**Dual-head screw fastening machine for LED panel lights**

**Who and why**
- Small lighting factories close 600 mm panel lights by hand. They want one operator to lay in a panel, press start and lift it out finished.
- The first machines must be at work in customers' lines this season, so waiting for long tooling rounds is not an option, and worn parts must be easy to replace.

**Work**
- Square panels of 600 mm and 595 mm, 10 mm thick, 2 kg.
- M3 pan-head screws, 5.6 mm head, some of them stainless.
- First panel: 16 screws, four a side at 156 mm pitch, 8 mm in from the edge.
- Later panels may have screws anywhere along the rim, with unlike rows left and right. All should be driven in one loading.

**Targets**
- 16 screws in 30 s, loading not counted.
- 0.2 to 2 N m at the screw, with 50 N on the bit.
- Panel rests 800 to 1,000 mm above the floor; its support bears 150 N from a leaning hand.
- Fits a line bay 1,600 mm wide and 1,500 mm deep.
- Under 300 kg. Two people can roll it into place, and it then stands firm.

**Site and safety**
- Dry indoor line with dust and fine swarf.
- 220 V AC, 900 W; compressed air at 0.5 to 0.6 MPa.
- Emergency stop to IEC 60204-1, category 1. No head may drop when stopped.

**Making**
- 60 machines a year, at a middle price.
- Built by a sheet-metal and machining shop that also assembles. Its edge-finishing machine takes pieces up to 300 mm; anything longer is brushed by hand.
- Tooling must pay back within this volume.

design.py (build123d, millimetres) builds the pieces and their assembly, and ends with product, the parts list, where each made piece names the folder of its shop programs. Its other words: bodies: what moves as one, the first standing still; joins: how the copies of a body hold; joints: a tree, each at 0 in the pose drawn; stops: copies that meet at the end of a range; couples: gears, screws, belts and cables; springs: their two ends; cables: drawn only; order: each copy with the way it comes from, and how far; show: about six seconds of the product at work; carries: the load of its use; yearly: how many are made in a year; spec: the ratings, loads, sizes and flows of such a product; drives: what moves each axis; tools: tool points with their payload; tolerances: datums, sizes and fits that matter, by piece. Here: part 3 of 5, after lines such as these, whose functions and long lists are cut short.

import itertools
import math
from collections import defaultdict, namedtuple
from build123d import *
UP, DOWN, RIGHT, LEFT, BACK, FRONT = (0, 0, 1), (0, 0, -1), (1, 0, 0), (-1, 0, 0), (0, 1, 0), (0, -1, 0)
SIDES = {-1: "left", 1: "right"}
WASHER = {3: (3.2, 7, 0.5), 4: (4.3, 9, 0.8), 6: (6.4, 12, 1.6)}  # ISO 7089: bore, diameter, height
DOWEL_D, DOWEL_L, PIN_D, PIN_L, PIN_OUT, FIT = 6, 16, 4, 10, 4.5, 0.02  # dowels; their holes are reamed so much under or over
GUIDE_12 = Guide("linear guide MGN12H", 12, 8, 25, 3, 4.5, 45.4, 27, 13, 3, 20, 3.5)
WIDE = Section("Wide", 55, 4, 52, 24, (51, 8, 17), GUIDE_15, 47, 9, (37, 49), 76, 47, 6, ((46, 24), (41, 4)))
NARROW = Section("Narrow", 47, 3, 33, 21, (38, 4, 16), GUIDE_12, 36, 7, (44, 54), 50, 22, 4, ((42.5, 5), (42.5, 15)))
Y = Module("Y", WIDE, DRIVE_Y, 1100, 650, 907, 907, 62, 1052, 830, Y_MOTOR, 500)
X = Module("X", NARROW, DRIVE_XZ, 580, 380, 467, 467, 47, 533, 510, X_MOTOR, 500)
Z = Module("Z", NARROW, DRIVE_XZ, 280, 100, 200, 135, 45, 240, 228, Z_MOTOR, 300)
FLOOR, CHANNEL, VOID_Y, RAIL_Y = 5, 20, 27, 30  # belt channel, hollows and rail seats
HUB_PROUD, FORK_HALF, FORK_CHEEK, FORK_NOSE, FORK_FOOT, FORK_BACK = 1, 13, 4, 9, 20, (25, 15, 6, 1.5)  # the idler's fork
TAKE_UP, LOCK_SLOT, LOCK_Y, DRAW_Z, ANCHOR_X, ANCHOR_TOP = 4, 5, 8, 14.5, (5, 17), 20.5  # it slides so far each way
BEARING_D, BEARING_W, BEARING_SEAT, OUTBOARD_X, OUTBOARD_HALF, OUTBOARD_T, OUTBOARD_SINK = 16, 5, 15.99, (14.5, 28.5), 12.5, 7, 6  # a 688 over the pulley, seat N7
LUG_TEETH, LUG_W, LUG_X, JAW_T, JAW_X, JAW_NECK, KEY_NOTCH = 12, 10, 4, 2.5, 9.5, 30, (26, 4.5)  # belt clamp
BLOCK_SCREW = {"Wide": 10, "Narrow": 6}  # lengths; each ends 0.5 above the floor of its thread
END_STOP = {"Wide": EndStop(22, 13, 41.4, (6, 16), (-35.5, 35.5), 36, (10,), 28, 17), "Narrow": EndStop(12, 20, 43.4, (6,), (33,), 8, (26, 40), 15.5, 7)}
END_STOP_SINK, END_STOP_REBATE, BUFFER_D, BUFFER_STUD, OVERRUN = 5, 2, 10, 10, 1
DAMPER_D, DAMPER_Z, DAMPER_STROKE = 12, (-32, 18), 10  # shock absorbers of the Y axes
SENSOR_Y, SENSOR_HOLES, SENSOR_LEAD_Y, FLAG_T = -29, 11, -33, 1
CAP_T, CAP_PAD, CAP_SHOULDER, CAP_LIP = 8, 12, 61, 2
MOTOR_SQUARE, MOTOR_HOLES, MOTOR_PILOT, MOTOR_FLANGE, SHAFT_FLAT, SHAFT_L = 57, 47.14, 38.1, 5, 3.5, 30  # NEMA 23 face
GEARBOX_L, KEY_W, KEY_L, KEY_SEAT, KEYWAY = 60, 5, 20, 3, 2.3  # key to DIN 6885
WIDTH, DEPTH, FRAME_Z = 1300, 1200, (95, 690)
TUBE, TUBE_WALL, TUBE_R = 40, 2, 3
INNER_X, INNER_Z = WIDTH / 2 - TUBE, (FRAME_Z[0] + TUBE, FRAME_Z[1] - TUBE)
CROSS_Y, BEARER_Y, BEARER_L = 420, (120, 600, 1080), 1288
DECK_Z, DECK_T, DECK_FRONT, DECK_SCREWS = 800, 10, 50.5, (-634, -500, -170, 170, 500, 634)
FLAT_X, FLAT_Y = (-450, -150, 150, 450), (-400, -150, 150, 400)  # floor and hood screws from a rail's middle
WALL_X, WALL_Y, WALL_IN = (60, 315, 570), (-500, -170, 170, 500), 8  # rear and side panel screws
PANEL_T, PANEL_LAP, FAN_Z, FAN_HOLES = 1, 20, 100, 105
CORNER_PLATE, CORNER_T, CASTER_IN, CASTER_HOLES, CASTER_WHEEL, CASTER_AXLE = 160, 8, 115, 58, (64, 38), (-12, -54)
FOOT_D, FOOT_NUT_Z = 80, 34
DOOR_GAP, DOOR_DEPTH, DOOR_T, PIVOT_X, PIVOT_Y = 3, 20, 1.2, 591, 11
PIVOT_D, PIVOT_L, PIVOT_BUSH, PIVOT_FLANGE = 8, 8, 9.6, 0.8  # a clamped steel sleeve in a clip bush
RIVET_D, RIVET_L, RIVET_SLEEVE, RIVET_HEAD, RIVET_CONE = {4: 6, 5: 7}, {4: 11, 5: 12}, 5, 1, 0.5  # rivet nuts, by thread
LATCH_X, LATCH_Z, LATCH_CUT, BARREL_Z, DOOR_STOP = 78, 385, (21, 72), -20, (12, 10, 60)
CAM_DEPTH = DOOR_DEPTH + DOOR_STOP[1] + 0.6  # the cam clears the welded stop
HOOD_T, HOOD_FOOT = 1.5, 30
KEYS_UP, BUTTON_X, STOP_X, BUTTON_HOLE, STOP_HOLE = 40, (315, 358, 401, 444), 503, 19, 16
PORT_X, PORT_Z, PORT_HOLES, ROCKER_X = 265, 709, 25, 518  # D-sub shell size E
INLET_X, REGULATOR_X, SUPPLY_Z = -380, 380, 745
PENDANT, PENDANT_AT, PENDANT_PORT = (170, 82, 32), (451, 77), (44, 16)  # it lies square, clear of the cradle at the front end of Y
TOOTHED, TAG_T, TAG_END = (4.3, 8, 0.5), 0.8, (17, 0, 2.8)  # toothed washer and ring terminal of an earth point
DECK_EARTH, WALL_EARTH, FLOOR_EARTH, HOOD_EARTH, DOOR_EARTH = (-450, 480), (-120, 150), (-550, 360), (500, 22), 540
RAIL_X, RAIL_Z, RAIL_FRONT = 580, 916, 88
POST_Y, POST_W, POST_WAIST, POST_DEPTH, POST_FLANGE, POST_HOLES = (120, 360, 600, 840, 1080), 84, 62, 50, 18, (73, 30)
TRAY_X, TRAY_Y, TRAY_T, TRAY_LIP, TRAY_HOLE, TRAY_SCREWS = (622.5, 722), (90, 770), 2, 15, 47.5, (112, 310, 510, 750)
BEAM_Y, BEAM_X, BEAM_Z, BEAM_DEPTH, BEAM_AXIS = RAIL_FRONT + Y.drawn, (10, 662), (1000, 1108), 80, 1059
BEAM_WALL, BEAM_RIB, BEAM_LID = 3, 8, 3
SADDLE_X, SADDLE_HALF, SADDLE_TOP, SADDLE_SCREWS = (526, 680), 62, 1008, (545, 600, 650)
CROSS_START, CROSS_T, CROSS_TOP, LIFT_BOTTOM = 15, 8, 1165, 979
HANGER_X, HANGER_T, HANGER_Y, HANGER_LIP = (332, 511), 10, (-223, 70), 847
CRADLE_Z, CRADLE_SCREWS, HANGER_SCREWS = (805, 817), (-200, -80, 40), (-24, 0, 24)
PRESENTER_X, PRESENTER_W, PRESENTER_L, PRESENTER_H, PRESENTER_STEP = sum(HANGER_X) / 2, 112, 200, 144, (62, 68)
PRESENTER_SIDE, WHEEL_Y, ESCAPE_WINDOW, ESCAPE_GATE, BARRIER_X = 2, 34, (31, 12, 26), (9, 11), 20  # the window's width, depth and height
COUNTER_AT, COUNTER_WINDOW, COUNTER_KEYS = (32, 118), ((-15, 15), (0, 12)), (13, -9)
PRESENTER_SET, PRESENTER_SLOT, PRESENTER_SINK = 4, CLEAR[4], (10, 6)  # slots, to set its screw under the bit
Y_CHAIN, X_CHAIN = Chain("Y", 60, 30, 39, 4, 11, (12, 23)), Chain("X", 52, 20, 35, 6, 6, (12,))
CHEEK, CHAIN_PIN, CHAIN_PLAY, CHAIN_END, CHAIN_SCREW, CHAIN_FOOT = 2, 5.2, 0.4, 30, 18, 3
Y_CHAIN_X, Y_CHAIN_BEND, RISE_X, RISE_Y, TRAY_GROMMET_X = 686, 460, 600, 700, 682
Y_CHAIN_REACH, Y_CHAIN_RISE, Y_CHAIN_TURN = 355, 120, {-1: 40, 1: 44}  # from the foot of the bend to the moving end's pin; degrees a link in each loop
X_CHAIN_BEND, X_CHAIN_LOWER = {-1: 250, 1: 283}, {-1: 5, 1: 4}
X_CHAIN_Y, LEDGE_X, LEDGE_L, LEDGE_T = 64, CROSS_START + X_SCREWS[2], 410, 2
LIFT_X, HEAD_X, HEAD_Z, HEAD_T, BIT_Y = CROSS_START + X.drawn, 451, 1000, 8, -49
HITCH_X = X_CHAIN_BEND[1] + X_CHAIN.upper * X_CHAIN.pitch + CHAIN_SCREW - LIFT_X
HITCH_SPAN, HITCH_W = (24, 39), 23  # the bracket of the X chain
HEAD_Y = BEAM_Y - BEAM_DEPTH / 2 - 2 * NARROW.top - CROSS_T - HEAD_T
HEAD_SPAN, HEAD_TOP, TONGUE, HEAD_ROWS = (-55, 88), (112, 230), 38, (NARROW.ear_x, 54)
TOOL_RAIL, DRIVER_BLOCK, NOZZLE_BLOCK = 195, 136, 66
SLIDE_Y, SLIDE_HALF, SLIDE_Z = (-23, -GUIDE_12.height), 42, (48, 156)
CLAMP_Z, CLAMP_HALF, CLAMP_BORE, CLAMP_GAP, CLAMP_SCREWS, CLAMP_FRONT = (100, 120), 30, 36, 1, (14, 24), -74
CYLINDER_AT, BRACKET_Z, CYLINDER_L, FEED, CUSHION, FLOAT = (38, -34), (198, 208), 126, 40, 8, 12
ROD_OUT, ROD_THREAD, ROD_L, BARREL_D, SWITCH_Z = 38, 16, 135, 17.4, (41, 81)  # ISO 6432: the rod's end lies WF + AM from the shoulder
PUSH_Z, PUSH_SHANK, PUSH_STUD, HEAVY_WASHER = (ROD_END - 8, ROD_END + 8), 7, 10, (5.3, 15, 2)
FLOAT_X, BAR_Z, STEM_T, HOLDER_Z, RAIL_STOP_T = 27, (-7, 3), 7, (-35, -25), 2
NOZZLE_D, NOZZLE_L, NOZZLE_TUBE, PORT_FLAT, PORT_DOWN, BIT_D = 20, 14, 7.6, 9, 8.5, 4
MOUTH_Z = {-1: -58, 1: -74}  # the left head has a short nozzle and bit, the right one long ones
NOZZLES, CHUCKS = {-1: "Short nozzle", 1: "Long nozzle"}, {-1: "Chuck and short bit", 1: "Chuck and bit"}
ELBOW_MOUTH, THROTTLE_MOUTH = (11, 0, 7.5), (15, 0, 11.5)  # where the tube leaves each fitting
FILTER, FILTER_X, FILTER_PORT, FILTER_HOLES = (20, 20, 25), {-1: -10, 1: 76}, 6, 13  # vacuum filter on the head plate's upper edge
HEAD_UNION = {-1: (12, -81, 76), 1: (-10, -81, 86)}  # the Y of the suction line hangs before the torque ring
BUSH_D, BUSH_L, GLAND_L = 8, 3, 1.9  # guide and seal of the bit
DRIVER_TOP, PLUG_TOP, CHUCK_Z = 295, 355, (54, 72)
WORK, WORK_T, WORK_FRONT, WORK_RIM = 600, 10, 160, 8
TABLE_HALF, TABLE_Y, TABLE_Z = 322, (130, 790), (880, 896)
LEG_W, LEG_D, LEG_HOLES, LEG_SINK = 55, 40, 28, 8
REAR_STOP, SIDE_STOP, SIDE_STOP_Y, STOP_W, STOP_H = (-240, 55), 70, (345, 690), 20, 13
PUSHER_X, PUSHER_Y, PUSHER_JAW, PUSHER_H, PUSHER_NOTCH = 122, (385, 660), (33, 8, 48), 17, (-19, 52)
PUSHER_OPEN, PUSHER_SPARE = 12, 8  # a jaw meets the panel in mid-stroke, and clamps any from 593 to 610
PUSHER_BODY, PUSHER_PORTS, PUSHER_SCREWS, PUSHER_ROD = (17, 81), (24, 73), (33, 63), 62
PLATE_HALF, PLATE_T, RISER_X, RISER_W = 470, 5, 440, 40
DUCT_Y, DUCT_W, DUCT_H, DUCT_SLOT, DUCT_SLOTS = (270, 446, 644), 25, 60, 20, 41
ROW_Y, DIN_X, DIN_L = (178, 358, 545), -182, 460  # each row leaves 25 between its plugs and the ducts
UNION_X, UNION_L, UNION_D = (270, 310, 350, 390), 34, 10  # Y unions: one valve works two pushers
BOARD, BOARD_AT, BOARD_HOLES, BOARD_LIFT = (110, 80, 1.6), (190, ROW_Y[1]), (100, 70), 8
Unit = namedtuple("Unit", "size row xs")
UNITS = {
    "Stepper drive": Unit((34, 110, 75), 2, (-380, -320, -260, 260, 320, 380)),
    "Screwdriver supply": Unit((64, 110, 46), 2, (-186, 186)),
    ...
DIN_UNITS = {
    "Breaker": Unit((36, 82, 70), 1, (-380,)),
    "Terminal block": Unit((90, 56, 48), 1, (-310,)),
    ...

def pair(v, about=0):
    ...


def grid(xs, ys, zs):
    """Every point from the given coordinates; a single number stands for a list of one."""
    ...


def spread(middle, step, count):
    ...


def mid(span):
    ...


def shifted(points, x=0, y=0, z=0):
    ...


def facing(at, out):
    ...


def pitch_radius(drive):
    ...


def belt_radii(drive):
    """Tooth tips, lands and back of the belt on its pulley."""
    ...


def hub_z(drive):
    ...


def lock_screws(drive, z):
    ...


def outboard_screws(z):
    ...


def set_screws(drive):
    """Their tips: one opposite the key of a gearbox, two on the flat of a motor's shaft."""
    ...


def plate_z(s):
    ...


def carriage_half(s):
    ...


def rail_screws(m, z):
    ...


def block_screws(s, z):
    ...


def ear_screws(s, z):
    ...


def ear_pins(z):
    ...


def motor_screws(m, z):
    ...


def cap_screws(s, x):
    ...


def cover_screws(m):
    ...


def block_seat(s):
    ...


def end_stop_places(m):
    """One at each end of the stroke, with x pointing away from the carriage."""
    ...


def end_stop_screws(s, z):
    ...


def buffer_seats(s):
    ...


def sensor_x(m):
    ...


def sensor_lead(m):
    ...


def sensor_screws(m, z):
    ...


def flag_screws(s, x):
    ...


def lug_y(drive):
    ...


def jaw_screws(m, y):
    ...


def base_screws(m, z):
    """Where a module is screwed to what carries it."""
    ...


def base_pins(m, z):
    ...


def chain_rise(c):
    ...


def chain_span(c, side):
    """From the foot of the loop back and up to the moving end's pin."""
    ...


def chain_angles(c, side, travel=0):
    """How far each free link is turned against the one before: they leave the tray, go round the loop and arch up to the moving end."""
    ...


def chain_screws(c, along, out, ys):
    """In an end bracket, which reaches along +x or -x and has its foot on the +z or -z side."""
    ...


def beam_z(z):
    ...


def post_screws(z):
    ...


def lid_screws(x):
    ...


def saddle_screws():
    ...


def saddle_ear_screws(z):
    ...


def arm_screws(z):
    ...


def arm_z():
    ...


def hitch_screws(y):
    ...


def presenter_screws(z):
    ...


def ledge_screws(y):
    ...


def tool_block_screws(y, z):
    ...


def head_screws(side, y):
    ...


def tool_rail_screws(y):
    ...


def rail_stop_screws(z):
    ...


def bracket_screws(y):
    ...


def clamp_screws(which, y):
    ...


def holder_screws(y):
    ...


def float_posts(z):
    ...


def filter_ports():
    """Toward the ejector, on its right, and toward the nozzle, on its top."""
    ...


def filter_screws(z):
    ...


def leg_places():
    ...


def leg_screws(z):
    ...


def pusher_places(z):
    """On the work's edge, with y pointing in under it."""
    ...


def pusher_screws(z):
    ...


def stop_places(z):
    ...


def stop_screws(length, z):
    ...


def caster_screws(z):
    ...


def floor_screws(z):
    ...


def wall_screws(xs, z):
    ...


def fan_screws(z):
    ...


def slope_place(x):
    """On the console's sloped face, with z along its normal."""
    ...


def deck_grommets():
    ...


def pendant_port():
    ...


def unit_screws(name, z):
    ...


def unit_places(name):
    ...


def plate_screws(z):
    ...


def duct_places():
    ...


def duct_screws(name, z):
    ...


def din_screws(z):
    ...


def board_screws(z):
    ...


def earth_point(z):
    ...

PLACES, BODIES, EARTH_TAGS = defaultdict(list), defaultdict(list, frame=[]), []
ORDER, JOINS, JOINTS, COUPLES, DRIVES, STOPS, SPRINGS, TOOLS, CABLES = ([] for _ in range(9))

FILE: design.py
class Station:
    """A frame of reference on one body, in which pieces are placed."""

    def __init__(self, body, frame=Location(), steps=ORDER):
        self.body, self.frame, self.steps = body, frame, steps

    def at(self, place=Location(), body=None):
        return Station(body or self.body, self.frame * place, self.steps)

    def beside(self, other):
        """This frame and body, in the other station's order of work."""
        return Station(self.body, self.frame, other.steps)

    def bench(self):
        return Station(self.body, self.frame, [])

    def point(self, *p):
        return [round(v, 3) for v in (self.frame * Pos(*p)).position]

    def way(self, d):
        return [round(v, 5) for v in (self.frame * Pos(*d)).position - self.frame.position]

    def place(self, piece, where=Location()):
        PLACES[piece].append(self.frame * where)
        BODIES[self.body].append(f"{piece}-{len(PLACES[piece])}")
        return BODIES[self.body][-1]

    def step(self, names, way=UP, travel=100, path=None):
        self.steps.append({"put": names, **({"path": [self.way(p) for p in path]} if path else {"from": self.way(way), "travel": travel})})
        return names

    def put(self, piece, where=Location(), way=UP, **how):
        return self.step([self.place(piece, where)], way, **how)[0]

    def put_all(self, piece, places, way=UP, **how):
        return self.step([self.place(piece, p if isinstance(p, Location) else Pos(*p)) for p in places], way, **how)

    def put_unit(self, pieces, where=Location(), way=UP, **how):
        return self.step([self.place(piece, where) for piece in pieces], way, **how)

    def screws(self, kind, size, length, points, out=UP, **how):
        return self.put_all(f"{kind} screw M{size}x{length}", [facing(p, out) for p in points], out, **(how or {"travel": length + 5}))

    def washered(self, size, length, points, out=UP):
        """Cap screws on plain washers."""
        self.put_all(f"Washer M{size}", [facing(p, out) for p in points], out)
        return self.screws("Cap", size, length, shifted(points, *(Vector(out) * WASHER[size][2])), out)

    def mount(self, name, bench, way=UP, **how):
        self.steps.append({"group": name, "steps": bench.steps})
        self.step([f"@{name}"], way, **how)

    def joint(self, name, kind, on, axis, at=(0, 0, 0), **more):
        JOINTS.append({"name": name, "type": kind, "on": on.body, "moves": self.body, "at": self.point(*at), "axis": self.way(axis), **more})


def fit_pins(station, points, into):
    """Small dowels, pressed into a face that lies at the given points."""
    JOINS.extend([pin, into, "press"] for pin in station.put_all("Small dowel", shifted(points, z=PIN_OUT - PIN_L)))


def fit_idler(base, m, name):
    drive, (low, high) = m.drive, hub_z(m.drive)
    slide = base.at(Pos(m.idler, 0, 0))
    bench = slide.bench()
    wheel = bench.at(body=f"{name} idler")
    fork = bench.put(f"{m.name} tension block")
    idler, _ = bench.step([wheel.place(f"{m.name} idler"), bench.place(f"{m.name} idler hub", Pos(0, 0, low))], RIGHT)
    JOINS.append([bench.put(f"{m.name} idler pin", Pos(0, 0, (low + high - drive.pin_l) / 2)), fork, "press"])
    slide.mount(f"{name} tensioner", bench)
    wheel.joint(f"{name} idler", "hinge", base, UP, (0, 0, mid((low, high))))
    slide.washered(4, 20, lock_screws(drive, FORK_FOOT))
    if m is Y:
        base.put("Tension anchor")
        base.screws("Cap", 4, 20, grid(mid(ANCHOR_X), pair(LOCK_Y), ANCHOR_TOP))
        base.screws("Cap", 4, 25, [(ANCHOR_X[0], 0, DRAW_Z)], LEFT)
    return idler


def fit_motor(base, m, name):
    """A gearbox's own bearings take the belt's pull; a bare motor's shaft gets a bearing over the pulley."""
    stator = base.at(Pos(m.pulley, 0, 0))
    rotor, grub = stator.at(body=f"{name} rotor"), 4 if m is Y else 6
    motor = stator.step([stator.place(m.motor.name), rotor.place(f"{m.motor.name} shaft")], DOWN, 150)
    base.screws("Cap", 4, 12, motor_screws(m, -MOTOR_FLANGE), DOWN, travel=m.motor.length + 30)
    if m is Y:
        rotor.put("Shaft key", path=[(-KEY_W, 0, 0), (0, 0, 80)])
    pulley = rotor.put(f"{m.name} pulley")
    rotor.put_all(f"Set screw M4x{grub}", [facing(p, RIGHT) for p in shifted(set_screws(m.drive), x=grub)], RIGHT)
    if m is not Y:
        bench, seat = stator.bench(), hub_z(m.drive)[1]
        bracket = bench.put("Pulley bracket")
        outer, _ = bench.step([bench.place("Outer ring 688", Pos(0, 0, seat)), rotor.place("Inner ring 688", Pos(0, 0, seat))], DOWN)
        JOINS.append([outer, bracket, "press"])
        stator.mount(f"{name} pulley bracket", bench)  # it centres itself on the shaft before its screws are tightened
        stator.screws("Cap", 4, 25, outboard_screws(seat + OUTBOARD_T - OUTBOARD_SINK))
    return motor, pulley, rotor


def fit_end_stop(stop, s, name):
    size, bench = END_STOP[s.name], stop.bench()
    bench.put(f"{s.name} end stop")
    seats = [facing(p, LEFT) for p in buffer_seats(s)]
    if s is WIDE:
        buffer = bench.at(seats[0])
        plunger = buffer.at(body=f"{name} plunger")
        unit = buffer.step([buffer.place("Wide buffer"), plunger.place("Wide buffer plunger")])
        buffer.put("Buffer nut", facing((0, 0, -size.length), DOWN), DOWN)
        plunger.joint(plunger.body, "slide", stop, DOWN, (0, 0, DAMPER_Z[1]), range=[0, DAMPER_STROKE], holds_by=unit)
    else:
        bench.put_all("Narrow buffer", seats, LEFT)
    stop.mount(f"{name} stop", bench)
    stop.screws("Cap", 4, 16 if s is WIDE else 20, end_stop_screws(s, size.height - END_STOP_SINK))


def fit_module(base, m, name, moving, run=1):
    """Builds a module but for its cover, and gives the station of its carriage. The clamp takes the run of the belt that leaves its screws in reach."""
    s, drive, guide = m.section, m.drive, m.section.guide
    body, slide = base.put(f"{m.name} body"), base.at(Pos(m.drawn, 0, 0), moving)
    motor, pulley, rotor = fit_motor(base, m, name)
    idler, belt = fit_idler(base, m, name), base.place(f"{m.name} belt", Pos(m.pulley, 0, 0))
    base.steps.append({"put": [belt], "in_place": "threaded"})  # one end goes round each wheel

    grip = slide.at(Rot(0, 0, 90 - 90 * run))
    lug = grip.put(f"{m.name} belt lug")
    grip.put(f"{m.name} belt jaw")
    grip.screws("Cap", 3, 14, jaw_screws(m, belt_radii(drive)[1] - LUG_W), FRONT, path=[(0, -18, 0), (0, 0, 80)])

    base.put_all(f"{m.name} rail", grid(m.home - m.stroke / 2, pair(RAIL_Y), s.seat))
    base.screws("Cap", guide.screw, 16 if m is Y else 8, rail_screws(m, s.seat + guide.rail_h - guide.sink))
    for x in pair(s.block_x):
        off = m.home - m.stroke / 2 + math.copysign((m.rail + guide.length) / 2 + 1, x) - m.drawn - x
        slide.put_all(f"Guide block {guide.rail_w}", grid(x, pair(RAIL_Y), s.seat), path=[(off, 0, 0), (0, 0, 80)])
    bench = slide.bench()
    carriage = bench.put(f"{s.name} carriage")
    if s is NARROW:
        fit_pins(bench, ear_pins(s.top), carriage)
    bench.put(f"{s.name} home flag", way=RIGHT)
    bench.screws("Button", 3, 6, flag_screws(s, carriage_half(s) + FLAG_T), RIGHT)
    slide.mount(f"{name} carriage", bench)
    slide.screws("Cap", guide.screw, BLOCK_SCREW[s.name], block_screws(s, block_seat(s)))
    grip.screws("Countersunk", 3, 16, grid(pair(LUG_X), lug_y(drive), plate_z(s)[1]))

    slide.joint(name, "slide", base, RIGHT, (0, 0, s.seat), range=[m.home - m.stroke - m.drawn, m.home - m.drawn])
    JOINS.append([base.put("Cable sleeve", facing(sensor_lead(m), DOWN)), body, "press"])
    base.put("Home sensor", Pos(sensor_x(m), SENSOR_Y, s.seat), path=[(8, 0, 0), (0, 0, 80)])
    base.screws("Cap", 3, 8, sensor_screws(m, s.seat + 3))
    for which, place in zip(("home", "far"), end_stop_places(m)):
        fit_end_stop(base.at(place), s, f"{name} {which}")
    for end in (base, base.at(Pos(m.length, 0, 0) * Rot(0, 0, 180))):
        end.put(f"{s.name} end cap")
        end.screws("Button", 4, 16, cap_screws(s, -CAP_T), LEFT)
    if m is not Y:
        base.screws("Button", 4, 25, [(-CAP_T, 0, DRAW_Z)], LEFT, path=[(-26, 0, 0), (0, 0, 80)])

    rotor.joint(f"{name} rotor", "hinge", base, UP)  # on Y it is the output of the gearbox
    COUPLES.append({"follows": f"{name} rotor", "drive": name, "ratio": -run * 360 / (drive.teeth * drive.pitch), "between": [pulley, lug], "belt": belt})
    COUPLES.append({"follows": f"{name} idler", "drive": f"{name} rotor", "between": [idler, pulley], "belt": belt})
    peak = int(1000 * m.motor.torque * m.motor.gear * m.motor.efficiency / pitch_radius(drive))
    DRIVES.append({"joint": name, "by": motor, "rated": int(0.7 * peak), "peak": peak, "speed": m.speed, "brake": m is Z})
    return slide


def fit_cover(base, m):
    base.put(f"{m.name} cover")
    base.screws("Button", 3, 8, cover_screws(m))


def fit_rivet_nuts(station, size, points, out=UP, **how):
    """Set after coating, each in the frame tube on whose face it lies."""
    tubes = {f"{piece}-{k}": place.inverse() for piece in ("Front rail", "Cross rail", "Side rail", "Bearer") for k, place in enumerate(PLACES[piece], 1)}
    for nut, p in zip(station.put_all(f"Flush rivet nut M{size}", [facing(p, out) for p in points], out, **how), points):
        seen = {tube: (back * station.frame * Pos(*p)).position for tube, back in tubes.items()}
        JOINS.append([nut, next(tube for tube, v in seen.items() if round(max(abs(v.Y), abs(v.Z))) == TUBE / 2), "crimp"])


def fit_earth_tag(point, **how):
    """The ring terminal of an earth lead, on a toothed washer that bites into a spot left bare of powder."""
    point.put("Toothed washer M4", **how)
    point.put("Ring terminal", Pos(0, 0, TOOTHED[2]), **how)
    EARTH_TAGS.append(point.at(Pos(0, 0, TOOTHED[2]) * Pos(*TAG_END)))


def fit_earth_bolt(point, sheet, **how):
    """A screw through a sheet of that thickness, with the terminal and a lock nut on its inner face."""
    point.screws("Button", 4, 10, [(0, 0, -sheet)], DOWN)
    fit_earth_tag(point, **how)
    point.put("Lock nut M4", Pos(0, 0, TOOTHED[2] + TAG_T), **how)


def fit_frame(ground):
    """MIG welded in a jig and powder coated as one."""
    jig, x, ends = ground.bench(), INNER_X + TUBE / 2, (TUBE / 2, DEPTH - TUBE / 2)
    upright = Rot(0, 90, 0)

    def weld(piece, where, to, way=UP):
        copy = jig.put(piece, where, way, travel=60)
        JOINS.extend([copy, other, "weld"] for other in to)
        return copy

    posts = {(side, y): weld("Corner post", Pos(side * x, y, mid(FRAME_Z)) * upright, []) for side in SIDES for y in ends}
    fronts, rears = [], []
    for z, flip, way in ((FRAME_Z[0] + TUBE / 2, Rot(0, 180, 0), DOWN), (FRAME_Z[1] - TUBE / 2, Location(), UP)):
        fronts.append(weld("Front rail", Pos(0, ends[0], z) * flip, [posts[side, ends[0]] for side in SIDES], way))
        rears.append(weld("Cross rail", Pos(0, ends[1], z) * Rot(0, 0, 180) * flip, [posts[side, ends[1]] for side in SIDES], way))
        sides = {side: weld("Side rail", Pos(side * x, DEPTH / 2, z) * Rot(0, 0, 90 * side) * flip, [posts[side, y] for y in ends], way) for side in SIDES}
        weld("Cross rail", Pos(0, CROSS_Y, z) * flip, sides.values(), way)
    middle = weld("Centre post", Pos(0, ends[0], mid(FRAME_Z)) * upright, fronts, FRONT)
    weld("Centre post", Pos(0, ends[1], mid(FRAME_Z)) * Rot(0, 0, 180) * upright, rears, BACK)
    under = DECK_Z - DECK_T - TUBE
    for y in BEARER_Y:
        risers = [weld("Riser", Pos(side * (BEARER_L - TUBE) / 2, y, mid((FRAME_Z[1], under))) * upright, [sides[side]]) for side in SIDES]
        weld("Bearer", Pos(0, y, under + TUBE / 2), risers)
    for side in SIDES:
        weld("Door stop", Pos(side * (TUBE + DOOR_STOP[0]) / 2, DOOR_DEPTH + DOOR_STOP[1] / 2, LATCH_Z), [middle], FRONT)
    corners = []
    for turn, (side, end) in enumerate([(-1, 0), (1, 0), (1, 1), (-1, 1)]):
        corners.append(ground.at(Pos(side * WIDTH / 2, end * DEPTH, FRAME_Z[0]) * Rot(0, 0, 90 * turn)))
        bench = corners[-1].bench()
        plate, nut = bench.put("Corner plate"), bench.put("Weld nut", Pos(TUBE / 2, TUBE / 2, 0))
        jig.mount(plate.lower(), bench, DOWN, travel=60)
        JOINS.extend([plate, other, "weld"] for other in (nut, posts[side, ends[end]], (fronts, rears)[end][0]))
    ground.mount("frame", jig)
    earth = ground.at(Pos(FLAT_X[0], CROSS_Y, FRAME_Z[1]))
    fit_rivet_nuts(earth, 4, [(0, 0, 0)])
    fit_earth_tag(earth)
    earth.screws("Button", 4, 12, [(0, 0, TOOTHED[2] + TAG_T)])

    fit_rivet_nuts(ground, 4, floor_screws(FRAME_Z[0]), DOWN)
    bench = ground.bench()
    bench.put("Floor panel", Pos(0, 0, FRAME_Z[0]))
    fit_earth_bolt(bench.at(Pos(*FLOOR_EARTH, FRAME_Z[0])), PANEL_T)
    ground.mount("floor", bench, DOWN)
    ground.screws("Button", 4, 12, floor_screws(FRAME_Z[0] - PANEL_T), DOWN)
    for corner in corners:
        caster = ground.at(Pos(*corner.point(CASTER_IN, CASTER_IN, -CORNER_T)))
        caster.step([caster.place("Caster fork"), caster.place("Caster wheel", Pos(0, *CASTER_AXLE) * upright)], DOWN)
        caster.screws("Cap", 6, 12, caster_screws(-3), DOWN, travel=100)
        foot = corner.at(Pos(TUBE / 2, TUBE / 2, -FRAME_Z[0])).bench()
        pad, _ = foot.put_unit(["Foot pad", "Foot stem"])
        foot.put("Foot nut", Pos(0, 0, FOOT_NUT_Z))  # run up against the plate once the machine is levelled
        ground.mount(pad.lower(), foot, DOWN)


def fit_electrics(plate):
    bench = plate.bench()
    bench.put("Electrical plate")
    for name in UNITS:
        bench.put_all(name, unit_places(name))
        bench.screws("Button", 4, 8, [p for x, y, _ in unit_places(name) for p in shifted(unit_screws(name, 2), x, y)], travel=90)
    din = bench.at(Pos(DIN_X, ROW_Y[1], 0))
    rail = din.put("DIN rail")
    din.screws("Button", 4, 6, din_screws(1))
    for name in DIN_UNITS:
        JOINS.extend([unit, rail, "snap"] for unit in bench.put_all(name, unit_places(name)))
    bench.put_all("Air union", grid(UNION_X, ROW_Y[1], 0))
    bench.screws("Cap", 3, 14, grid(UNION_X, ROW_Y[1], UNION_D))
    board = bench.at(Pos(*BOARD_AT, 0))
    board.put_all("Board spacer", board_screws(0))
    board.put("Output board", Pos(0, 0, BOARD_LIFT))
    board.screws("Button", 3, 6, board_screws(BOARD_LIFT + BOARD[2]))
    bench.put("Toothed washer M4", Pos(*earth_point(0)))
    bench.put("Earth stud", Pos(*earth_point(0.5)))
    for name, place in duct_places():
        bench.put(name, place)
        bench.at(place).screws("Button", 4, 8, duct_screws(name, 2), travel=60)
    rows = [([p for p in plate_screws(0) if way * (p[1] - mid(FRAME_Z)) > 0], [(0, 0, 150), (0, -60 * way, 0), (0, 0, 300)]) for way in SIDES]
    for points, path in rows:
        fit_rivet_nuts(plate, 4, shifted(points, z=-PLATE_T), path=path)
    plate.mount("electrics", bench, path=[(0, 0, 20), (0, 800, 0)])
    for points, path in rows:
        plate.screws("Button", 4, 16, points, path=path)

def fit_hood(ground):
    """The four sheets are TIG welded at the corners, then coated; the controls go in before the hood is put on."""
    bench = ground.bench()
    console, rear = bench.put("Console"), bench.at(Pos(0, DEPTH, FRAME_Z[1]) * Rot(0, 0, 180))
    back = rear.put("Rear skirt")
    for side, hand in SIDES.items():
        skirt = bench.put(f"{hand.title()} skirt", Pos(side * WIDTH / 2, DEPTH / 2, FRAME_Z[1]) * Rot(0, 0, 90 * side), (side, 0, 0))
        JOINS.extend([[skirt, console, "weld"], [skirt, back, "weld"]])
    fit_earth_bolt(bench.at(facing(rear.point(HOOD_EARTH[0], HOOD_T, HOOD_EARTH[1]), FRONT)), HOOD_T, path=[(0, 0, 40), (0, 120, 0)])
    for pieces, size, xs in ((["Push button"], BUTTON_HOLE, BUTTON_X), (["Stop switch", "Stop mushroom"], STOP_HOLE, [STOP_X])):
        for x in [x for v in xs for x in pair(v)]:
            hole = bench.at(slope_place(x))
            hole.put_unit(pieces)
            hole.put(f"Panel nut M{size}", Pos(0, 0, -HOOD_T - 3), DOWN, travel=60)
    snap_ins = (
        (["Keypad", "Keypad keys", "Keypad display"], slope_place(0), console),
        (["Power switch", "Power rocker"], facing((ROCKER_X, 0, PORT_Z), FRONT), console),
        (["Mains inlet"], rear.frame * facing((-INLET_X, 0, SUPPLY_Z - FRAME_Z[1]), FRONT), back),
    )
    for pieces, place, panel in snap_ins:
        JOINS.append([bench.at(place).put_unit(pieces)[0], panel, "snap"])
    for x in pair(PORT_X):
        port = bench.at(facing((x, 0, PORT_Z), FRONT))
        port.put("Serial port", way=DOWN, travel=60)
        port.screws("Button", 3, 6, grid(pair(PORT_HOLES / 2), 0, 0))
    bench.put("Filter regulator", Pos(REGULATOR_X, DEPTH, SUPPLY_Z), BACK)
    bench.screws("Button", 4, 8, grid(pair(15, REGULATOR_X), DEPTH - HOOD_T, SUPPLY_Z), FRONT, path=[(0, -40, 0), (0, 0, 120)])
    feet = [p for p in floor_screws(FRAME_Z[1]) if p[1] not in (TUBE / 2, CROSS_Y)]
    fit_rivet_nuts(ground, 4, feet)
    fit_rivet_nuts(ground, 5, grid(DECK_SCREWS, BEARER_Y, DECK_Z - DECK_T))
    ground.mount("hood", bench, travel=200)
    ground.screws("Button", 4, 12, shifted(feet, z=HOOD_T))
    bench = ground.bench()
    deck, earth = bench.put("Deck", Pos(0, 0, DECK_Z)), bench.at(facing((*DECK_EARTH, DECK_Z - DECK_T), DOWN))
    earth.put("Toothed washer M4")
    earth.put("Earth stud", Pos(0, 0, 0.5))
    ground.mount("deck", bench)
    ground.screws("Countersunk", 5, 20, grid(DECK_SCREWS, BEARER_Y, DECK_Z))
    JOINS.extend([ground.put(piece, Pos(x, y, DECK_Z)), deck, "snap"] for piece, _, x, y in deck_grommets())


def rear_wall(ground, side):
    return ground.at(Pos(side * WALL_X[1], DEPTH, mid(FRAME_Z)) * Rot(0, 0, 180) * Rot(90, 0, 0))


def fit_walls(ground, side):
    hand = SIDES[side]
    for rail, z, out in zip(("Front rail-1", "Front rail-2"), INNER_Z, (UP, DOWN)):
        JOINS.append([ground.put("Rivet nut M5", facing((side * PIVOT_X, PIVOT_Y, z), out), path=[(0, 0, 15 * out[2]), (0, -60, 0)]), rail, "crimp"])
    door = ground.at(body=f"{hand} door")
    bench = door.bench()
    leaf = bench.put(f"{hand.title()} door")
    for z, way in zip(INNER_Z, (1, -1)):
        JOINS.append([bench.put("Door bush", facing((side * PIVOT_X, PIVOT_Y, z + way * DOOR_GAP), (0, 0, way)), (0, 0, -way)), leaf, "snap"])
    fit_earth_bolt(bench.at(Location(Plane((side * DOOR_EARTH, PIVOT_Y, INNER_Z[1] - DOOR_GAP - DOOR_T), BACK, DOWN))), DOOR_T, path=[(0, 0, 15), (60, 0, 0)])
    latch = bench.at(facing((side * LATCH_X, 0, LATCH_Z), FRONT))
    lock = latch.at(Pos(0, BARREL_Z, 0) * Rot(0, 0, 90 + 90 * side), f"{hand} latch")
    case, barrel = latch.step([latch.place("Latch"), lock.place("Latch barrel")])
    JOINS.append([case, leaf, "snap"])
    ground.mount(f"{hand} door", bench, FRONT)
    lock, from_side = lock.beside(ground), [(0, 0, -20), (-WIDTH / 2, 0, 0)]
    lock.put("Latch cam", Pos(0, 0, -CAM_DEPTH), path=from_side)
    lock.screws("Button", 4, 8, [(0, 0, -CAM_DEPTH - 3)], DOWN, path=from_side)
    ground.put("Door washer", Pos(side * PIVOT_X, PIVOT_Y, INNER_Z[0] + RIVET_HEAD), FRONT)
    for z, way in zip(INNER_Z, (1, -1)):
        pivot = ground.at(facing((side * PIVOT_X, PIVOT_Y, z + way * RIVET_HEAD), (0, 0, way)))
        pivot.put("Door pivot", path=[(0, 0, PIVOT_L), (0, 60 * way, 0)])
        pivot.screws("Cap", 5, 20, [(0, 0, PIVOT_L)], path=[(0, 0, 21), (0, 60 * way, 0)])
    lock.joint(f"{hand} latch", "hinge", door, (0, 0, side), range=[0, 90], holds_by=[case, barrel])
    door.joint(f"{hand} door", "hinge", ground, (0, 0, side), (side * PIVOT_X, PIVOT_Y, mid(FRAME_Z)), range=[0, 120], after={f"{hand} latch": 90})

    inner_face = facing((*WALL_EARTH, 0), DOWN) * Rot(0, 0, -90)
    wall = ground.at(Pos(side * WIDTH / 2, DEPTH / 2, mid(FRAME_Z)) * Rot(0, 0, 90 * side) * Rot(90, 0, 0))
    fit_rivet_nuts(wall, 4, wall_screws(WALL_Y, 0))
    bench = wall.bench()
    bench.put("Side panel")
    fit_earth_bolt(bench.at(inner_face), PANEL_T)
    wall.mount(f"{hand} side panel", bench)
    wall.screws("Button", 4, 12, wall_screws(WALL_Y, PANEL_T))
    wall, xs = rear_wall(ground, side), [x - WALL_X[1] for x in WALL_X]
    fit_rivet_nuts(wall, 4, wall_screws(xs, 0))
    bench = wall.bench()
    bench.put("Rear panel")
    fit_earth_bolt(bench.at(inner_face), PANEL_T)
    fan = bench.at(Pos(0, FAN_Z, 0))
    fan.put("Fan", way=DOWN)
    fan.put("Fan filter", Pos(0, 0, PANEL_T))
    fan.screws("Button", 4, 16, fan_screws(PANEL_T + 6))
    wall.mount(f"{hand} rear panel", bench, path=[(0, -40, 0), (0, 0, 100)])
    wall.screws("Button", 4, 12, wall_screws(xs, PANEL_T))


def fit_fixture(ground):
    bench = ground.bench()
    top = bench.put("Fixture top", Pos(0, 0, TABLE_Z[0]))
    for k, place in enumerate(pusher_places(TABLE_Z[0]), 1):
        case = bench.at(place)
        rods = case.at(body=f"pusher {k}")
        unit = [case.place("Pusher cylinder"), rods.place("Pusher rods")]
        case.step([*unit, case.place("Pusher switch")], DOWN)
        case.screws("Cap", 3, 25, pusher_screws(-PUSHER_H), DOWN)
        case.put_all("Speed controller", pusher_elbows(), LEFT, travel=10)
        rods.put("Pusher jaw", way=FRONT)
        rods.screws("Cap", 3, 10, grid(pair(10), 3.5 - PUSHER_JAW[1], -PUSHER_H / 2), FRONT)
        rods.joint(f"pusher {k}", "slide", case, FRONT, (0, PUSHER_BODY[0], -PUSHER_H / 2), range=[-PUSHER_SPARE, PUSHER_OPEN])
        DRIVES.append({"joint": f"pusher {k}", "by": unit, "rated": 50, "peak": 60, "speed": 100})
    ground.put_all("Fixture leg", shifted(leg_places(), z=DECK_Z))
    ground.mount("fixture", bench)
    ground.washered(6, 100, leg_screws(TABLE_Z[1] - LEG_SINK))
    for length, place in stop_places(TABLE_Z[1]):
        ground.put("Side stop" if length == SIDE_STOP else "Rear stop", place)
        ground.at(place).screws("Cap", 5, 20, stop_screws(length, STOP_H - 5.5))
    return top


def fit_chain(start, c, side, lower, carrier, holes_used, open_side):
    """Lays a drag chain from its fixed end's pin; gives the stations at the middles of its pieces."""
    start.put(f"{c.name} chain fixed end", path=None if c is Y_CHAIN else [(0, 0, 12), (0, 300 * open_side, 0)])
    bolts = chain_screws(c, -1, -1, pair(c.holes[0]))
    start.screws("Countersunk", 4, 12, bolts)
    start.put_all("Lock nut M4", [facing(p, DOWN) for p in shifted(bolts, z=-CHAIN_FOOT - (TRAY_T if c is Y_CHAIN else LEDGE_T))], path=[(0, 0, -12), (0, 300 * open_side, 0)])
    link, middles = start.at(Pos(-c.pitch, 0, 0)), [start.at(Pos(-CHAIN_END, 0, 0))]
    reach, rise = chain_span(c, side)
    end = start.at(Pos(lower * c.pitch - reach, 0, rise) * Rot(0, 180, 0), carrier.body)
    end.put(f"{c.name} chain moving end", way=DOWN)
    end.screws("Countersunk", 4, 8 if c is Y_CHAIN else 10, chain_screws(c, 1, 1, holes_used), DOWN)
    for k, angle in enumerate([0] * lower + chain_angles(c, side), -lower):
        last, link = link, link.at(Pos(c.pitch, 0, 0) * Rot(0, -angle, 0), f"{SIDES[side]} {c.name} link {k + 1}" if k >= 0 else None)
        link.steps.append({"put": [link.place(f"{c.name} chain link")], "in_place": "opened"})  # its cheeks spring open over the last link's pins
        middles.append(link.at(Pos(c.pitch / 2, 0, 0)))
        if k >= 0:
            link.joint(link.body, "hinge", last, FRONT, slack=True)
    return [*middles, end.at(Pos(CHAIN_END, 0, 0))]


def fit_head(head, side):
    hand, (x, y), (front, back) = SIDES[side], CYLINDER_AT, SLIDE_Y
    rod, slide, nozzle, spindle = (head.at(body=f"{hand} {part}") for part in ("feed rod", "screwdriver", "nozzle", "spindle"))
    bench = head.bench()
    bench.put(f"{hand.title()} head plate")
    bench.put("Rail stop", way=DOWN)
    bench.screws("Countersunk", 3, 8, rail_stop_screws(-RAIL_STOP_T), DOWN)
    bench.put("Cylinder bracket", way=FRONT)
    bench.screws("Countersunk", 4, 16, bracket_screws(HEAD_T), BACK)
    head.mount(f"{hand} head plate", bench, FRONT)
    head.screws("Cap", 4, 12, head_screws(side, 4.5), FRONT)
    along = Location(Plane((0, 0, 0), UP, FRONT))
    head.put("Tool rail", along * Pos(TOOL_RAIL / 2, 0, 0), FRONT)
    head.screws("Cap", 3, 10, tool_rail_screws(GUIDE_12.sink - GUIDE_12.rail_h), FRONT)
    for rider, z in ((nozzle, NOZZLE_BLOCK), (slide, DRIVER_BLOCK)):
        rider.put("Guide block 12", along * Pos(z, 0, 0), travel=250)

    bench = nozzle.bench()
    lower = bench.put("Nozzle slide")
    bench.put("Nozzle holder", way=FRONT)
    bench.screws("Cap", 3, 12, holder_screws(back - 4.5), BACK)
    under = bench.at(Pos(0, BIT_Y, HOLDER_Z[0])).bench()
    body = under.put(NOZZLES[side])
    under.put("Nozzle seal", Pos(0, 0, -BUSH_L - GLAND_L / 2))
    JOINS.append([under.put("Nozzle bush", Pos(0, 0, -BUSH_L)), body, "press"])
    bench.mount(f"{hand} nozzle body", under, DOWN)
    bench.washered(3, 16, grid(0, pair(7, BIT_Y), HOLDER_Z[1]))
    head.mount(f"{hand} nozzle", bench, FRONT)
    nozzle.screws("Countersunk", 3, 10, tool_block_screws(back - STEM_T, NOZZLE_BLOCK), FRONT)

    bench = head.bench()
    mount = bench.at(Pos(x, y, BRACKET_Z[1]))
    cylinder = [mount.place("Feed cylinder"), mount.at(body=rod.body).place("Feed rod")]
    mount.step([*cylinder, *[mount.place("Feed switch", Pos(0, 0, z)) for z in SWITCH_Z]])
    rod.beside(bench).put("Rod nut", Pos(x, y, PUSH_Z[1]), DOWN)
    head.mount(f"{hand} feed cylinder", bench)
    head.put("Cylinder nut", facing((x, y, BRACKET_Z[0]), DOWN), path=[(0, 0, -ROD_OUT), (0, -100, 0)])

    bench = slide.bench()
    upper = bench.put("Driver slide")
    clamp = bench.put("Driver clamp", way=FRONT)
    bench.screws("Cap", 4, 12, clamp_screws(0, back - 5.5), BACK)
    cushion = bench.put("Cushion spring", Pos(x, y, CLAMP_Z[1]))
    post = rod.beside(bench).put("Push post", Pos(x, y, 0))
    washer = rod.beside(bench).put("Heavy washer M5", facing((x, y, CLAMP_Z[0]), DOWN), DOWN)
    rod.beside(bench).put("Lock nut M5", facing((x, y, CLAMP_Z[0] - HEAVY_WASHER[2]), DOWN), DOWN)
    head.mount(f"{hand} driver slide", bench, path=[(0, 0, -10), (0, -100, 0)])
    slide.screws("Cap", 3, 8, tool_block_screws(front + 5, DRIVER_BLOCK), FRONT)
    SPRINGS.append({"copy": cushion, "from": [slide.body, head.point(x, y, CLAMP_Z[1])], "to": [rod.body, head.point(x, y, PUSH_Z[0])]})
    for low, high in zip(float_posts(BAR_Z[1]), float_posts(SLIDE_Z[0])):
        SPRINGS.append({"copy": nozzle.put("Float spring", Pos(*low), FRONT), "from": [nozzle.body, head.point(*low)], "to": [slide.body, head.point(*high)]})
    hangers = slide.put_all("Float post", float_posts(SLIDE_Z[0]), path=[(0, 0, -65), (0, -100, 0)])
    for way in SIDES:
        nozzle.put("Air elbow", nozzle_port(way), path=[(10 * way, 0, 0), (0, -100, 0)])
    for place, way in zip(head_elbows(), (UP, FRONT)):
        head.put("Speed controller", place, way)
    edge = head.at(Pos(FILTER_X[side], 0, HEAD_TOP[1]))
    edge.put("Vacuum filter")
    edge.screws("Cap", 3, 30, filter_screws(FILTER[2]))

    axis = slide.at(Pos(0, BIT_Y, 0))
    shell, ring, plug = (axis.place(piece) for piece in ("Screwdriver", "Torque ring", "Screwdriver plug"))
    chuck = spindle.place(CHUCKS[side], Pos(0, BIT_Y, 0))
    head.step([shell, ring, plug, chuck], travel=260)
    JOINS.append([slide.put("Clamp cap", way=FRONT), shell, "clamp"])
    slide.screws("Cap", 4, 30, clamp_screws(1, CLAMP_FRONT + 4.5), FRONT)
    nozzle.put("Air union", head_union(side), FRONT)  # it stands on the two short tubes from the nozzle

    rod.joint(f"{hand} feed", "slide", head, DOWN, (x, y, BRACKET_Z[1]), range=[0, FEED])
    slide.joint(f"{hand} cushion", "slide", rod, UP, (x, y, CLAMP_Z[1]), range=[0, CUSHION])
    nozzle.joint(f"{hand} float", "slide", slide, UP, (0, mid(SLIDE_Y), BAR_Z[1]), range=[0, FLOAT])
    spindle.joint(f"{hand} spindle", "hinge", slide, DOWN, (0, BIT_Y, CHUCK_Z[1]))
    for joint, at, between in (("cushion", 0, [clamp, washer]), ("cushion", CUSHION, [clamp, post]), ("float", 0, [lower, hangers[0]]), ("float", FLOAT, [lower, upper])):
        STOPS.append({"joint": f"{hand} {joint}", "at": at, "between": between})
    DRIVES.append({"joint": f"{hand} feed", "by": cylinder, "rated": 85, "peak": 120, "speed": 200})
    DRIVES.append({"joint": f"{hand} spindle", "by": [ring, chuck], "rated": 1.2, "peak": 2, "speed": 6000})
    TOOLS.append({"on": body, "at": head.point(0, BIT_Y, MOUTH_Z[side]), "payload_kg": 0.01})  # it carries one screw; the thrust on the bit is among the loads


def fit_gantry(ground, side):
    """One side, from the deck out to the nozzle; gives the stations that the cables follow."""
    hand = SIDES[side]
    rail = ground.at(Pos(side * RAIL_X, RAIL_FRONT, RAIL_Z) * Rot(0, 0, 90))
    bench = ground.bench()
    carriage = fit_module(rail.beside(bench), Y, f"{hand} Y", f"{hand} beam", side).beside(ground)
    fit_cover(rail.beside(bench), Y)
    bench.put_all("Post", grid(side * RAIL_X, POST_Y, DECK_Z), DOWN)

    def post_rows(station, z, out):
        for way in SIDES:
            points = [p for y in POST_Y for p in shifted(post_screws(z), side * RAIL_X, y) if (p[0] - side * RAIL_X) * way > 0]
            station.screws("Cap", 6, 25, points, out, path=[(0, 0, 27 * out[2]), (20 * way, 0, 0)])

    post_rows(bench, RAIL_Z - POST_FLANGE, DOWN)
    tray = bench.put(f"{hand.title()} chain tray", Pos(side * RAIL_X, 0, RAIL_Z), (side, 0, 0))
    bench.screws("Cap", 4, 10, grid(side * (RAIL_X + TRAY_HOLE), TRAY_SCREWS, RAIL_Z - TRAY_T), DOWN)
    JOINS.append([bench.put("Tray grommet", Pos(side * TRAY_GROMMET_X, RISE_Y, RAIL_Z)), tray, "snap"])
    ground.mount(f"{hand} Y module", bench, travel=200)
    post_rows(ground, DECK_Z + POST_FLANGE, UP)

    dowels = carriage.put_all("Dowel", grid(0, pair(mid(WIDE.ears)), WIDE.top - DOWEL_L + 7))
    JOINS.extend([dowel, f"Wide carriage-{len(PLACES['Wide carriage'])}", "press"] for dowel in dowels)
    beam = ground.at(Pos(0, BEAM_Y, BEAM_Z[0]), carriage.body)
    outward = beam.at(Rot(0, 0, 90 - 90 * side))
    bench = outward.bench()
    girder = bench.put("Beam")
    bench.put("Saddle", way=DOWN)
    bench.screws("Countersunk", 6, 16, saddle_screws(), DOWN)
    for place in (Pos(BEAM_X[1], 0, 0), Pos(BEAM_X[0], 0, 0) * Rot(0, 0, 180)):
        bench.at(place).put("Beam lid", way=RIGHT)
        bench.at(place).screws("Countersunk", 3, 10, lid_screws(BEAM_LID), RIGHT)
    cradle = beam.beside(bench)
    ledge = cradle.at(Pos(side * LEDGE_X, 0, 0))
    ledge.put("Chain ledge", way=BACK)
    ledge.screws("Cap", 5, 10, ledge_screws(BEAM_DEPTH / 2 + LEDGE_T), BACK)
    cradle.put_all("Hanger", grid([side * x for x in HANGER_X], 0, 0), DOWN)
    bench.screws("Cap", 5, 16, grid(HANGER_X, HANGER_SCREWS, BEAM_RIB - 1), travel=130)
    cradle.put("Cradle floor", Pos((side - 1) * PRESENTER_X, 0, 0), DOWN)
    for way in SIDES:
        x = side * PRESENTER_X + way * (HANGER_X[1] - HANGER_X[0] + HANGER_T) / 2
        cradle.screws("Countersunk", 5, 20, grid(x, CRADLE_SCREWS, beam_z(mid(CRADLE_Z))), (way, 0, 0))
    presenter = cradle.at(Pos(side * PRESENTER_X, HANGER_Y[0], beam_z(CRADLE_Z[1])))
    presenter.step([presenter.place(*part) for part in presenter_parts()], FRONT, travel=220)
    presenter.washered(4, 16, presenter_screws(CRADLE_Z[0] + PRESENTER_SINK[1] - CRADLE_Z[1]), DOWN)
    ground.mount(f"{hand} beam", bench, travel=250)
    outward.screws("Cap", 6, 20, saddle_ear_screws(beam_z(SADDLE_TOP) - 6.5))
    arm = beam.at(Pos((side - 1) * (Y_CHAIN_X - mid(Y_CHAIN.holes)), 0, 0))
    outward.put("Arm gusset", Pos(0, (side - 1) * arm_screws(0)[0][1], 0))
    arm.put("Chain arm")
    arm.screws("Cap", 4, 35, arm_screws(arm_z()[1]))

    cross = beam.at(Location(Plane((side * CROSS_START, -BEAM_DEPTH / 2, beam_z(BEAM_AXIS)), (side, 0, 0), FRONT)))
    fit_pins(cross, base_pins(X, 0), girder)
    bench = cross.bench()
    carriage = fit_module(bench, X, f"{hand} X", f"{hand} cross slide", -side)
    cross.mount(f"{hand} X module", bench, travel=150)
    cross.screws("Countersunk", 5, 12, base_screws(X, FLOOR), travel=60)
    fit_cover(cross, X)
    plate = beam.at(Pos(side * LIFT_X, -BEAM_DEPTH / 2 - NARROW.top, 0), carriage.body)
    bench = plate.bench()
    lift = plate.at(Location(Plane((0, -CROSS_T, beam_z(LIFT_BOTTOM)), UP, FRONT)))
    fit_pins(lift.beside(bench), base_pins(Z, 0), bench.put("Cross plate"))
    bench.put("Chain bracket", way=BACK)
    bench.screws("Cap", 4, 30, hitch_screws(HITCH_W), BACK)
    plate.mount(f"{hand} cross plate", bench, FRONT)
    carriage.beside(ground).screws("Cap", 4, 12, ear_screws(NARROW, NARROW.top + CROSS_T - 4.5))

    bench = lift.bench()
    carriage = fit_module(bench, Z, f"{hand} Z", f"{hand} head")
    lift.mount(f"{hand} Z module", bench, travel=150)
    lift.screws("Countersunk", 4, 12, base_screws(Z, FLOOR), travel=60)
    fit_cover(lift, Z)
    head = ground.at(Pos(side * HEAD_X, HEAD_Y, HEAD_Z), carriage.body)
    fit_head(head, side)

    start = ground.at(Pos(side * Y_CHAIN_X, Y_CHAIN_BEND + Y_CHAIN.pitch, RAIL_Z + Y_CHAIN.height / 2) * Rot(0, 0, -90))
    y_chain = fit_chain(start, Y_CHAIN, side, 1, beam, [-side * v for v in Y_CHAIN.holes], side)
    pin = X_CHAIN_BEND[side] + X_CHAIN_LOWER[side] * X_CHAIN.pitch
    start = outward.at(Pos(pin, side * X_CHAIN_Y, beam_z(BEAM_Z[1]) + X_CHAIN.height / 2) * Rot(0, 0, 180))
    x_chain = fit_chain(start, X_CHAIN, side, X_CHAIN_LOWER[side], plate, pair(X_CHAIN.holes[0]), -side)
    return Gantry(rail, cross, lift, head, presenter, y_chain, x_chain)


def presenter_parts():
    step, deck = PRESENTER_STEP
    counter = facing((COUNTER_AT[0], step, COUNTER_AT[1]), FRONT)
    heads = [facing(p, FRONT) for p in grid(pair(28), 0, 20) + grid(pair(9), 3, deck - 14)] + [Pos(x, step - 12, deck + 12) for x in pair(7)]
    places = {
        "Presenter": [Location()],
        "Presenter side": [Pos(x, 0, 0) for x in pair((PRESENTER_W + PRESENTER_SIDE) / 2)],
        "Presenter lid": [Location()],
        "Presenter wheel": [Pos(0, WHEEL_Y, deck)],
        **{f"Presenter {part}": [Pos(0, 0, deck)] for part in ("escapement", "gate", "bridge")},
        "Presenter barrier": [Pos(x, WHEEL_Y - 18, deck) for x in pair(BARRIER_X)],
        "Presenter cap head": heads,
        "Presenter counter": [counter],
        "Presenter display": [counter],
        "Presenter key": [counter * Pos(x, COUNTER_KEYS[1], 1.5) for x in spread(0, COUNTER_KEYS[0], 3)],
    }
    return [(piece, place) for piece in places for place in places[piece]]


def pusher_elbows():
    return [Location(Plane(p, DOWN, LEFT)) for p in grid(-21, PUSHER_PORTS, -PUSHER_H / 2)]


def head_elbows():
    """At the cylinder's top and nose."""
    x, y = CYLINDER_AT
    return Pos(x, y, BRACKET_Z[1] + CYLINDER_L) * Rot(0, 0, 55), facing((x, y - 10, BRACKET_Z[1] + 14), FRONT) * Rot(0, 0, 70)


def nozzle_port(way):
    return Location(Plane((way * PORT_FLAT, BIT_Y, HOLDER_Z[0] - PORT_DOWN), UP, (way, 0, 0)))


def head_union(side):
    """Its single port is uppermost."""
    return facing(HEAD_UNION[side], BACK) * Pos(0, 0, -UNION_D / 2)


Gantry = namedtuple("Gantry", "rail cross lift head presenter y_chain x_chain")
GROUND = Station("frame")
PLATE = GROUND.at(facing((0, CROSS_Y - TUBE / 2 - PLATE_T, 0), FRONT))
PENDANT_PLACE = Pos(*PENDANT_AT, DECK_Z)
PLUGS = GROUND.at(facing((PORT_X, 0, PORT_Z), FRONT)), GROUND.at(PENDANT_PLACE * pendant_port())

fit_frame(GROUND)
fit_electrics(PLATE)
fit_hood(GROUND)
FIXTURE = fit_fixture(GROUND)
GANTRIES = {side: fit_gantry(GROUND, side) for side in SIDES}
fit_walls(GROUND, -1)
fit_walls(GROUND, 1)
GROUND.put_unit(["Pendant", "Pendant display"], PENDANT_PLACE, path=[(0, 0, 40), (0, -200, 0)])
JOINS.extend(["Pendant-1", under, "rests"] for under in ("Deck-1", "Console-1"))
JOINS.extend([socket.put("Pendant plug"), on, "press"] for socket, on in zip(PLUGS, ("Serial port-2", "Pendant-1")))  # plugged in by hand
PANEL = GROUND.at(Pos(0, WORK_FRONT + WORK / 2, TABLE_Z[1]), "panel")
PANEL.put("Panel light", path=[(0, 0, 20), (0, -800, 0)])
PANEL.joint("panel", "slide", GROUND, UP, range=[0, 20], loose=True)  # it is laid in and lifted out by hand



POWER, SIGNAL, SENSE, MAINS, EARTH, AIR = (5, "black rubber"), (4, "grey plastic"), (2.5, "black rubber"), (4, "#6b4226 plastic"), (3, "#9acd32 plastic"), (4, "#d8dadc plastic")
AIR_MAIN, PLUGGED = (6, AIR[1]), defaultdict(int)


def lay(kind, points):
    """A cable from corner to corner, bent at three diameters."""
    (d, finish), spots, through = kind, [Vector(*p[1]) for p in points], []
    for k, (body, _, *way) in enumerate(points):
        here, before, after = spots[k], spots[k] - spots[max(k - 1, 0)], spots[min(k + 1, len(spots) - 1)] - spots[k]
        if way or k in (0, len(spots) - 1):
            marks = [(here, Vector(*way[0]) if way else before + after)]
        else:
            back = min(3.1 * d * math.tan(math.radians(before.get_angle(after)) / 2), 0.49 * before.length, 0.49 * after.length)
            marks = [(here - before.normalized() * back, before), (here + after.normalized() * back, after)] if back > 1 else [(here, before + after)]
        through += [[body, [round(v, 2) for v in p], [round(v, 4) for v in way.normalized()]] for p, way in marks]
    CABLES.append({"d": d, "finish": finish, "through": through})


def on(station, *points):
    return [(station.body, station.point(*p)) for p in points]


def draped(points, last):
    """Points on a free curve, which ends in the given direction."""
    spots = [Vector(*p[1]) for p in points]
    ways = [tuple((b - a).normalized() + (c - b).normalized()) for a, b, c in zip(spots, spots[1:], spots[2:])]
    return [points[0], *[(*p[:2], way) for p, way in zip(points[1:], [*ways, last])]]


def terminal(name, edge, k=0):
    """The way from the next free terminal on the upper (1) or lower (-1) side of a unit into the duct that it faces."""
    used = PLUGGED[name, edge, k]
    PLUGGED[name, edge, k] += 1
    if name == "Air union":
        x, y, way, r = UNION_X[k], ROW_Y[1] + edge * UNION_L / 2, 2 * used - 1, UNION_D / 2
        return grid(x + way * r * (edge > 0), (y, y + 14 * edge), r) + grid(x + way * DUCT_SLOT / 2, (y + 45 * edge, DUCT_Y[edge > 0]), 14)
    (w, h, _), tier, xs = (UNITS | DIN_UNITS).get(name, Unit((BOARD[0] - 20, BOARD[1] - 8, 0), 1, BOARD_AT[:1]))
    columns = [c for c in spread(0, DUCT_SLOT, DUCT_SLOTS) if abs(c - xs[k]) <= w / 2 - 6]
    level, column = divmod(used, len(columns))
    z = BOARD_LIFT + BOARD[2] + 2 + 3 * level if name == "Output board" else 14 + 6 * level
    return grid(columns[column], (ROW_Y[tier] + edge * (h / 2 + 6 * (name in UNITS)), DUCT_Y[tier - (edge < 0)]), z)


def lane():
    return len(CABLES) * 3 % 7 - 3


def link(kind, a, b):
    """From one terminal to another, through the ducts."""
    (*start, (xa, duct_a, za)), (*end, (xb, duct_b, zb)), off = terminal(*a), terminal(*b), lane()
    riser = math.copysign(RISER_X, xa + xb) + off
    across = [] if duct_a == duct_b else [(riser, duct_a + off, za), (riser, duct_b + off, zb)]
    corners = [(xa, duct_a + off, za), *across, (xb, duct_b + off, zb)] if across or xa != xb else []
    lay(kind, on(PLATE, *start, *corners, *end[::-1]))


def outgoing(source, side, z, off=None):
    """From a terminal up the riser duct to the room under the deck."""
    *start, (x, duct, level) = terminal(*source)
    riser = side * (RISER_X + (lane() * 3 + 5 if off is None else off))
    return on(PLATE, *start, (x, duct + lane(), level), (riser, duct + lane(), level), (riser, z, level))


def through_chain(middles, across, v):
    return [(s.body, s.point(0, across, -v), s.way(RIGHT)) for s in middles]


def wire_gantry(side):
    g, index, loft = GANTRIES[side], (side + 1) // 2, FRAME_Z[1] + 30
    beam, plate, head = GROUND.at(body=g.cross.body), GROUND.at(Pos(side * LIFT_X, BEAM_Y, 0), g.lift.body), g.head
    slide, nozzle = (head.at(body=f"{SIDES[side]} {part}") for part in ("screwdriver", "nozzle"))
    drive = {m.name: ("Stepper drive", 1, 3 * index + k) for k, m in enumerate((Y, X, Z))}
    inputs, valves = ("Motion controller", 1), ("Valve manifold", 1)

    def socket(m, u, v, out=0):
        return m.pulley + u, v, -m.motor.length - 10 - out

    def to_beam(source, u, v):
        """Up through the deck and the tray and along the Y chain, in lane u across and v outward."""
        u += 2.4
        rise, run, y = side * (RISE_X + u), side * (Y_CHAIN_X + u), RISE_Y - v
        low = RAIL_Z + Y_CHAIN.height / 2
        high = low + Y_CHAIN_RISE + v
        under = on(GROUND, (rise, y, loft + v), (rise, y, DECK_Z + 16), (run, y, RAIL_Z - 18), (run, y, low + 4 - v), (run, y - 60, low - v))
        over = on(beam, (run, BEAM_Y - 130, high), (run + side * 10, BEAM_Y - 70, high))
        return [*outgoing(source, side, loft + v, u * 0.4 + 5), *under, *through_chain(g.y_chain, side * u, v), *over], run + side * 10, high

    def to_cross_slide(source, u, v):
        points, x, z = to_beam(source, u - 8, v)
        y, roof, lower = BEAM_Y + X_CHAIN_Y + u, BEAM_Z[1] - 7 + v, BEAM_Z[1] + X_CHAIN.height / 2 + v
        behind = on(beam, (x, y, z), (side * 650, y, z), (side * 595, y, roof), (side * 505, y, roof), (side * 470, y, lower))
        return [*points, *behind, *through_chain(g.x_chain, -side * u, -v)]

    for kind, u in ((POWER, -4), (SIGNAL, 4)):
        end = on(g.rail, (Y.pulley, u, loft - RAIL_Z), socket(Y, 0, u))
        lay(kind, outgoing(drive["Y"], side, loft) + end)
    x, y, z = sensor_lead(Y)
    lay(SENSE, outgoing(inputs, side, loft) + on(g.rail, (x, y, loft - RAIL_Z), (x, y, z + 16), (sensor_x(Y) + 6, y - 1, z + 16)))

    for kind, source, u, v, end in (
        (POWER, drive["X"], 12, 3, on(g.cross, socket(X, 4, 0, 25), socket(X, 4, 0))),
        (SIGNAL, drive["X"], 20, 3, on(g.cross, socket(X, -4, 0, 33), socket(X, -4, 0))),
        (SENSE, inputs, 12, -3, on(g.cross, (*sensor_lead(X)[:2], -140), sensor_lead(X))),
        ((4, POWER[1]), ("Logic fuses", 1), 20, -3, on(g.presenter, (side * 70, PRESENTER_L + 135, 205), (0, PRESENTER_L + 110, 110), (0, PRESENTER_L + 24, 110))),
    ):
        points, x, z = to_beam(source, u, v)
        lay(kind, points + on(beam, (x, BEAM_Y + 83 + u, z)) + end)

    upper, past = BEAM_Z[1] + X_CHAIN.height / 2 + chain_rise(X_CHAIN), HITCH_X + side * 34
    for kind, source, u, v, end in (
        (POWER, drive["Z"], 12, 3, socket(Z, -4, -4)),
        (SIGNAL, drive["Z"], 12, -3, socket(Z, 4, -4)),
        (SENSE, ("Output board", 1), 4, 3, socket(Z, 0, 5)),
    ):
        x = past + side * (12 - u) / 2
        back = on(plate, (x, X_CHAIN_Y + u, upper - v), (x, X_CHAIN_Y + 52 + v, upper - v))
        lay(kind, to_cross_slide(source, u, v) + back + on(g.lift, (*end[:2], -150 - X_CHAIN_Y - v), end))
    over = on(plate, *grid(past + side * 4, (X_CHAIN_Y + 4, X_CHAIN_Y - 45), upper + 3))
    lay(SENSE, to_cross_slide(inputs, 4, -3) + over + on(g.lift, *shifted([sensor_lead(Z)], z=-50), sensor_lead(Z)))

    lead = on(plate, (past, X_CHAIN_Y - 12, upper + 3), (past, -60, upper + 3))
    # The left screwdriver's lead hangs closer to its head, so that it passes the right one
    loop = on(plate, (58, -62, 1246), (70, -62, 1190), (102, -64, 1196), (102, -72, 1228), (106, -90, 1280)) if side < 0 else on(plate, (74, -92, 1290))
    arch = [(67, -8, 370), (30, -30, 400)] if side < 0 else [(58, -8, 378), (-12, -34, 410)]
    lay(POWER, to_cross_slide(("Screwdriver supply", 1, index), -12, -3) + lead[:1] + draped(lead[1:] + loop + on(slide, *arch, (0, BIT_Y, PLUG_TOP)), DOWN))
    top, nose = (head.at(place) for place in head_elbows())
    case, union, (outlet, inlet) = head.at(Pos(FILTER_X[side], 0, HEAD_TOP[1])), nozzle.at(head_union(side)), filter_ports()
    for source, u, v, arch, fitting, mouth in (
        (valves, -4, -3, on(head, (56, 130, 330), (58, 30, 345)), top, THROTTLE_MOUTH),
        (valves, -4, 3, on(head, (56, 30, 300), (54, -38, 278)), nose, THROTTLE_MOUTH),
        (("Vacuum ejector", 1, index), -12, 3, on(case, (28, 50, 92), (34, -4, 45)) if side < 0 else on(case, (42, 60, 22), (36, 8, 14)), case, outlet),
    ):
        x = past + side * (u + 12) / 2
        rise = on(plate, (x, X_CHAIN_Y + u, upper - v), (x, X_CHAIN_Y + u - 40, upper + 30))
        lay(AIR, to_cross_slide(source, u, v) + draped(rise + arch + on(fitting, mouth), fitting.way(LEFT)))
    arch = [(-22, -12, 335), (-42, -40, 330), (-24, -74, 250), (0, -81, 170)] if side < 0 else [(58, -6, 296), (-14, -14, 304), (-52, -48, 250), (-36, -76, 170)]
    start = (*on(case, inlet)[0], UP)
    lay(AIR, draped([start, *on(head, *arch), *on(union, (0, -UNION_L / 2, UNION_D / 2))], DOWN))
    for way in SIDES:
        start = (*on(union, (way * UNION_D / 2, UNION_L / 2, UNION_D / 2))[0], DOWN)
        lay(AIR, draped([start, *on(nozzle.at(nozzle_port(way)), ELBOW_MOUTH)], DOWN))
    for v, z in zip(pair(3), SWITCH_Z):
        rise = on(plate, (past, X_CHAIN_Y - 18, upper - v), (past, X_CHAIN_Y - 58, upper + 30))
        end = on(head, (CYLINDER_AT[0] + v, 40, 335), (CYLINDER_AT[0] + v, 0, 310), (CYLINDER_AT[0], CYLINDER_AT[1] + BARREL_D / 2 + 6, BRACKET_Z[1] + z))
        lay(SENSE, to_cross_slide(inputs, -18, v) + draped(rise + end, FRONT))
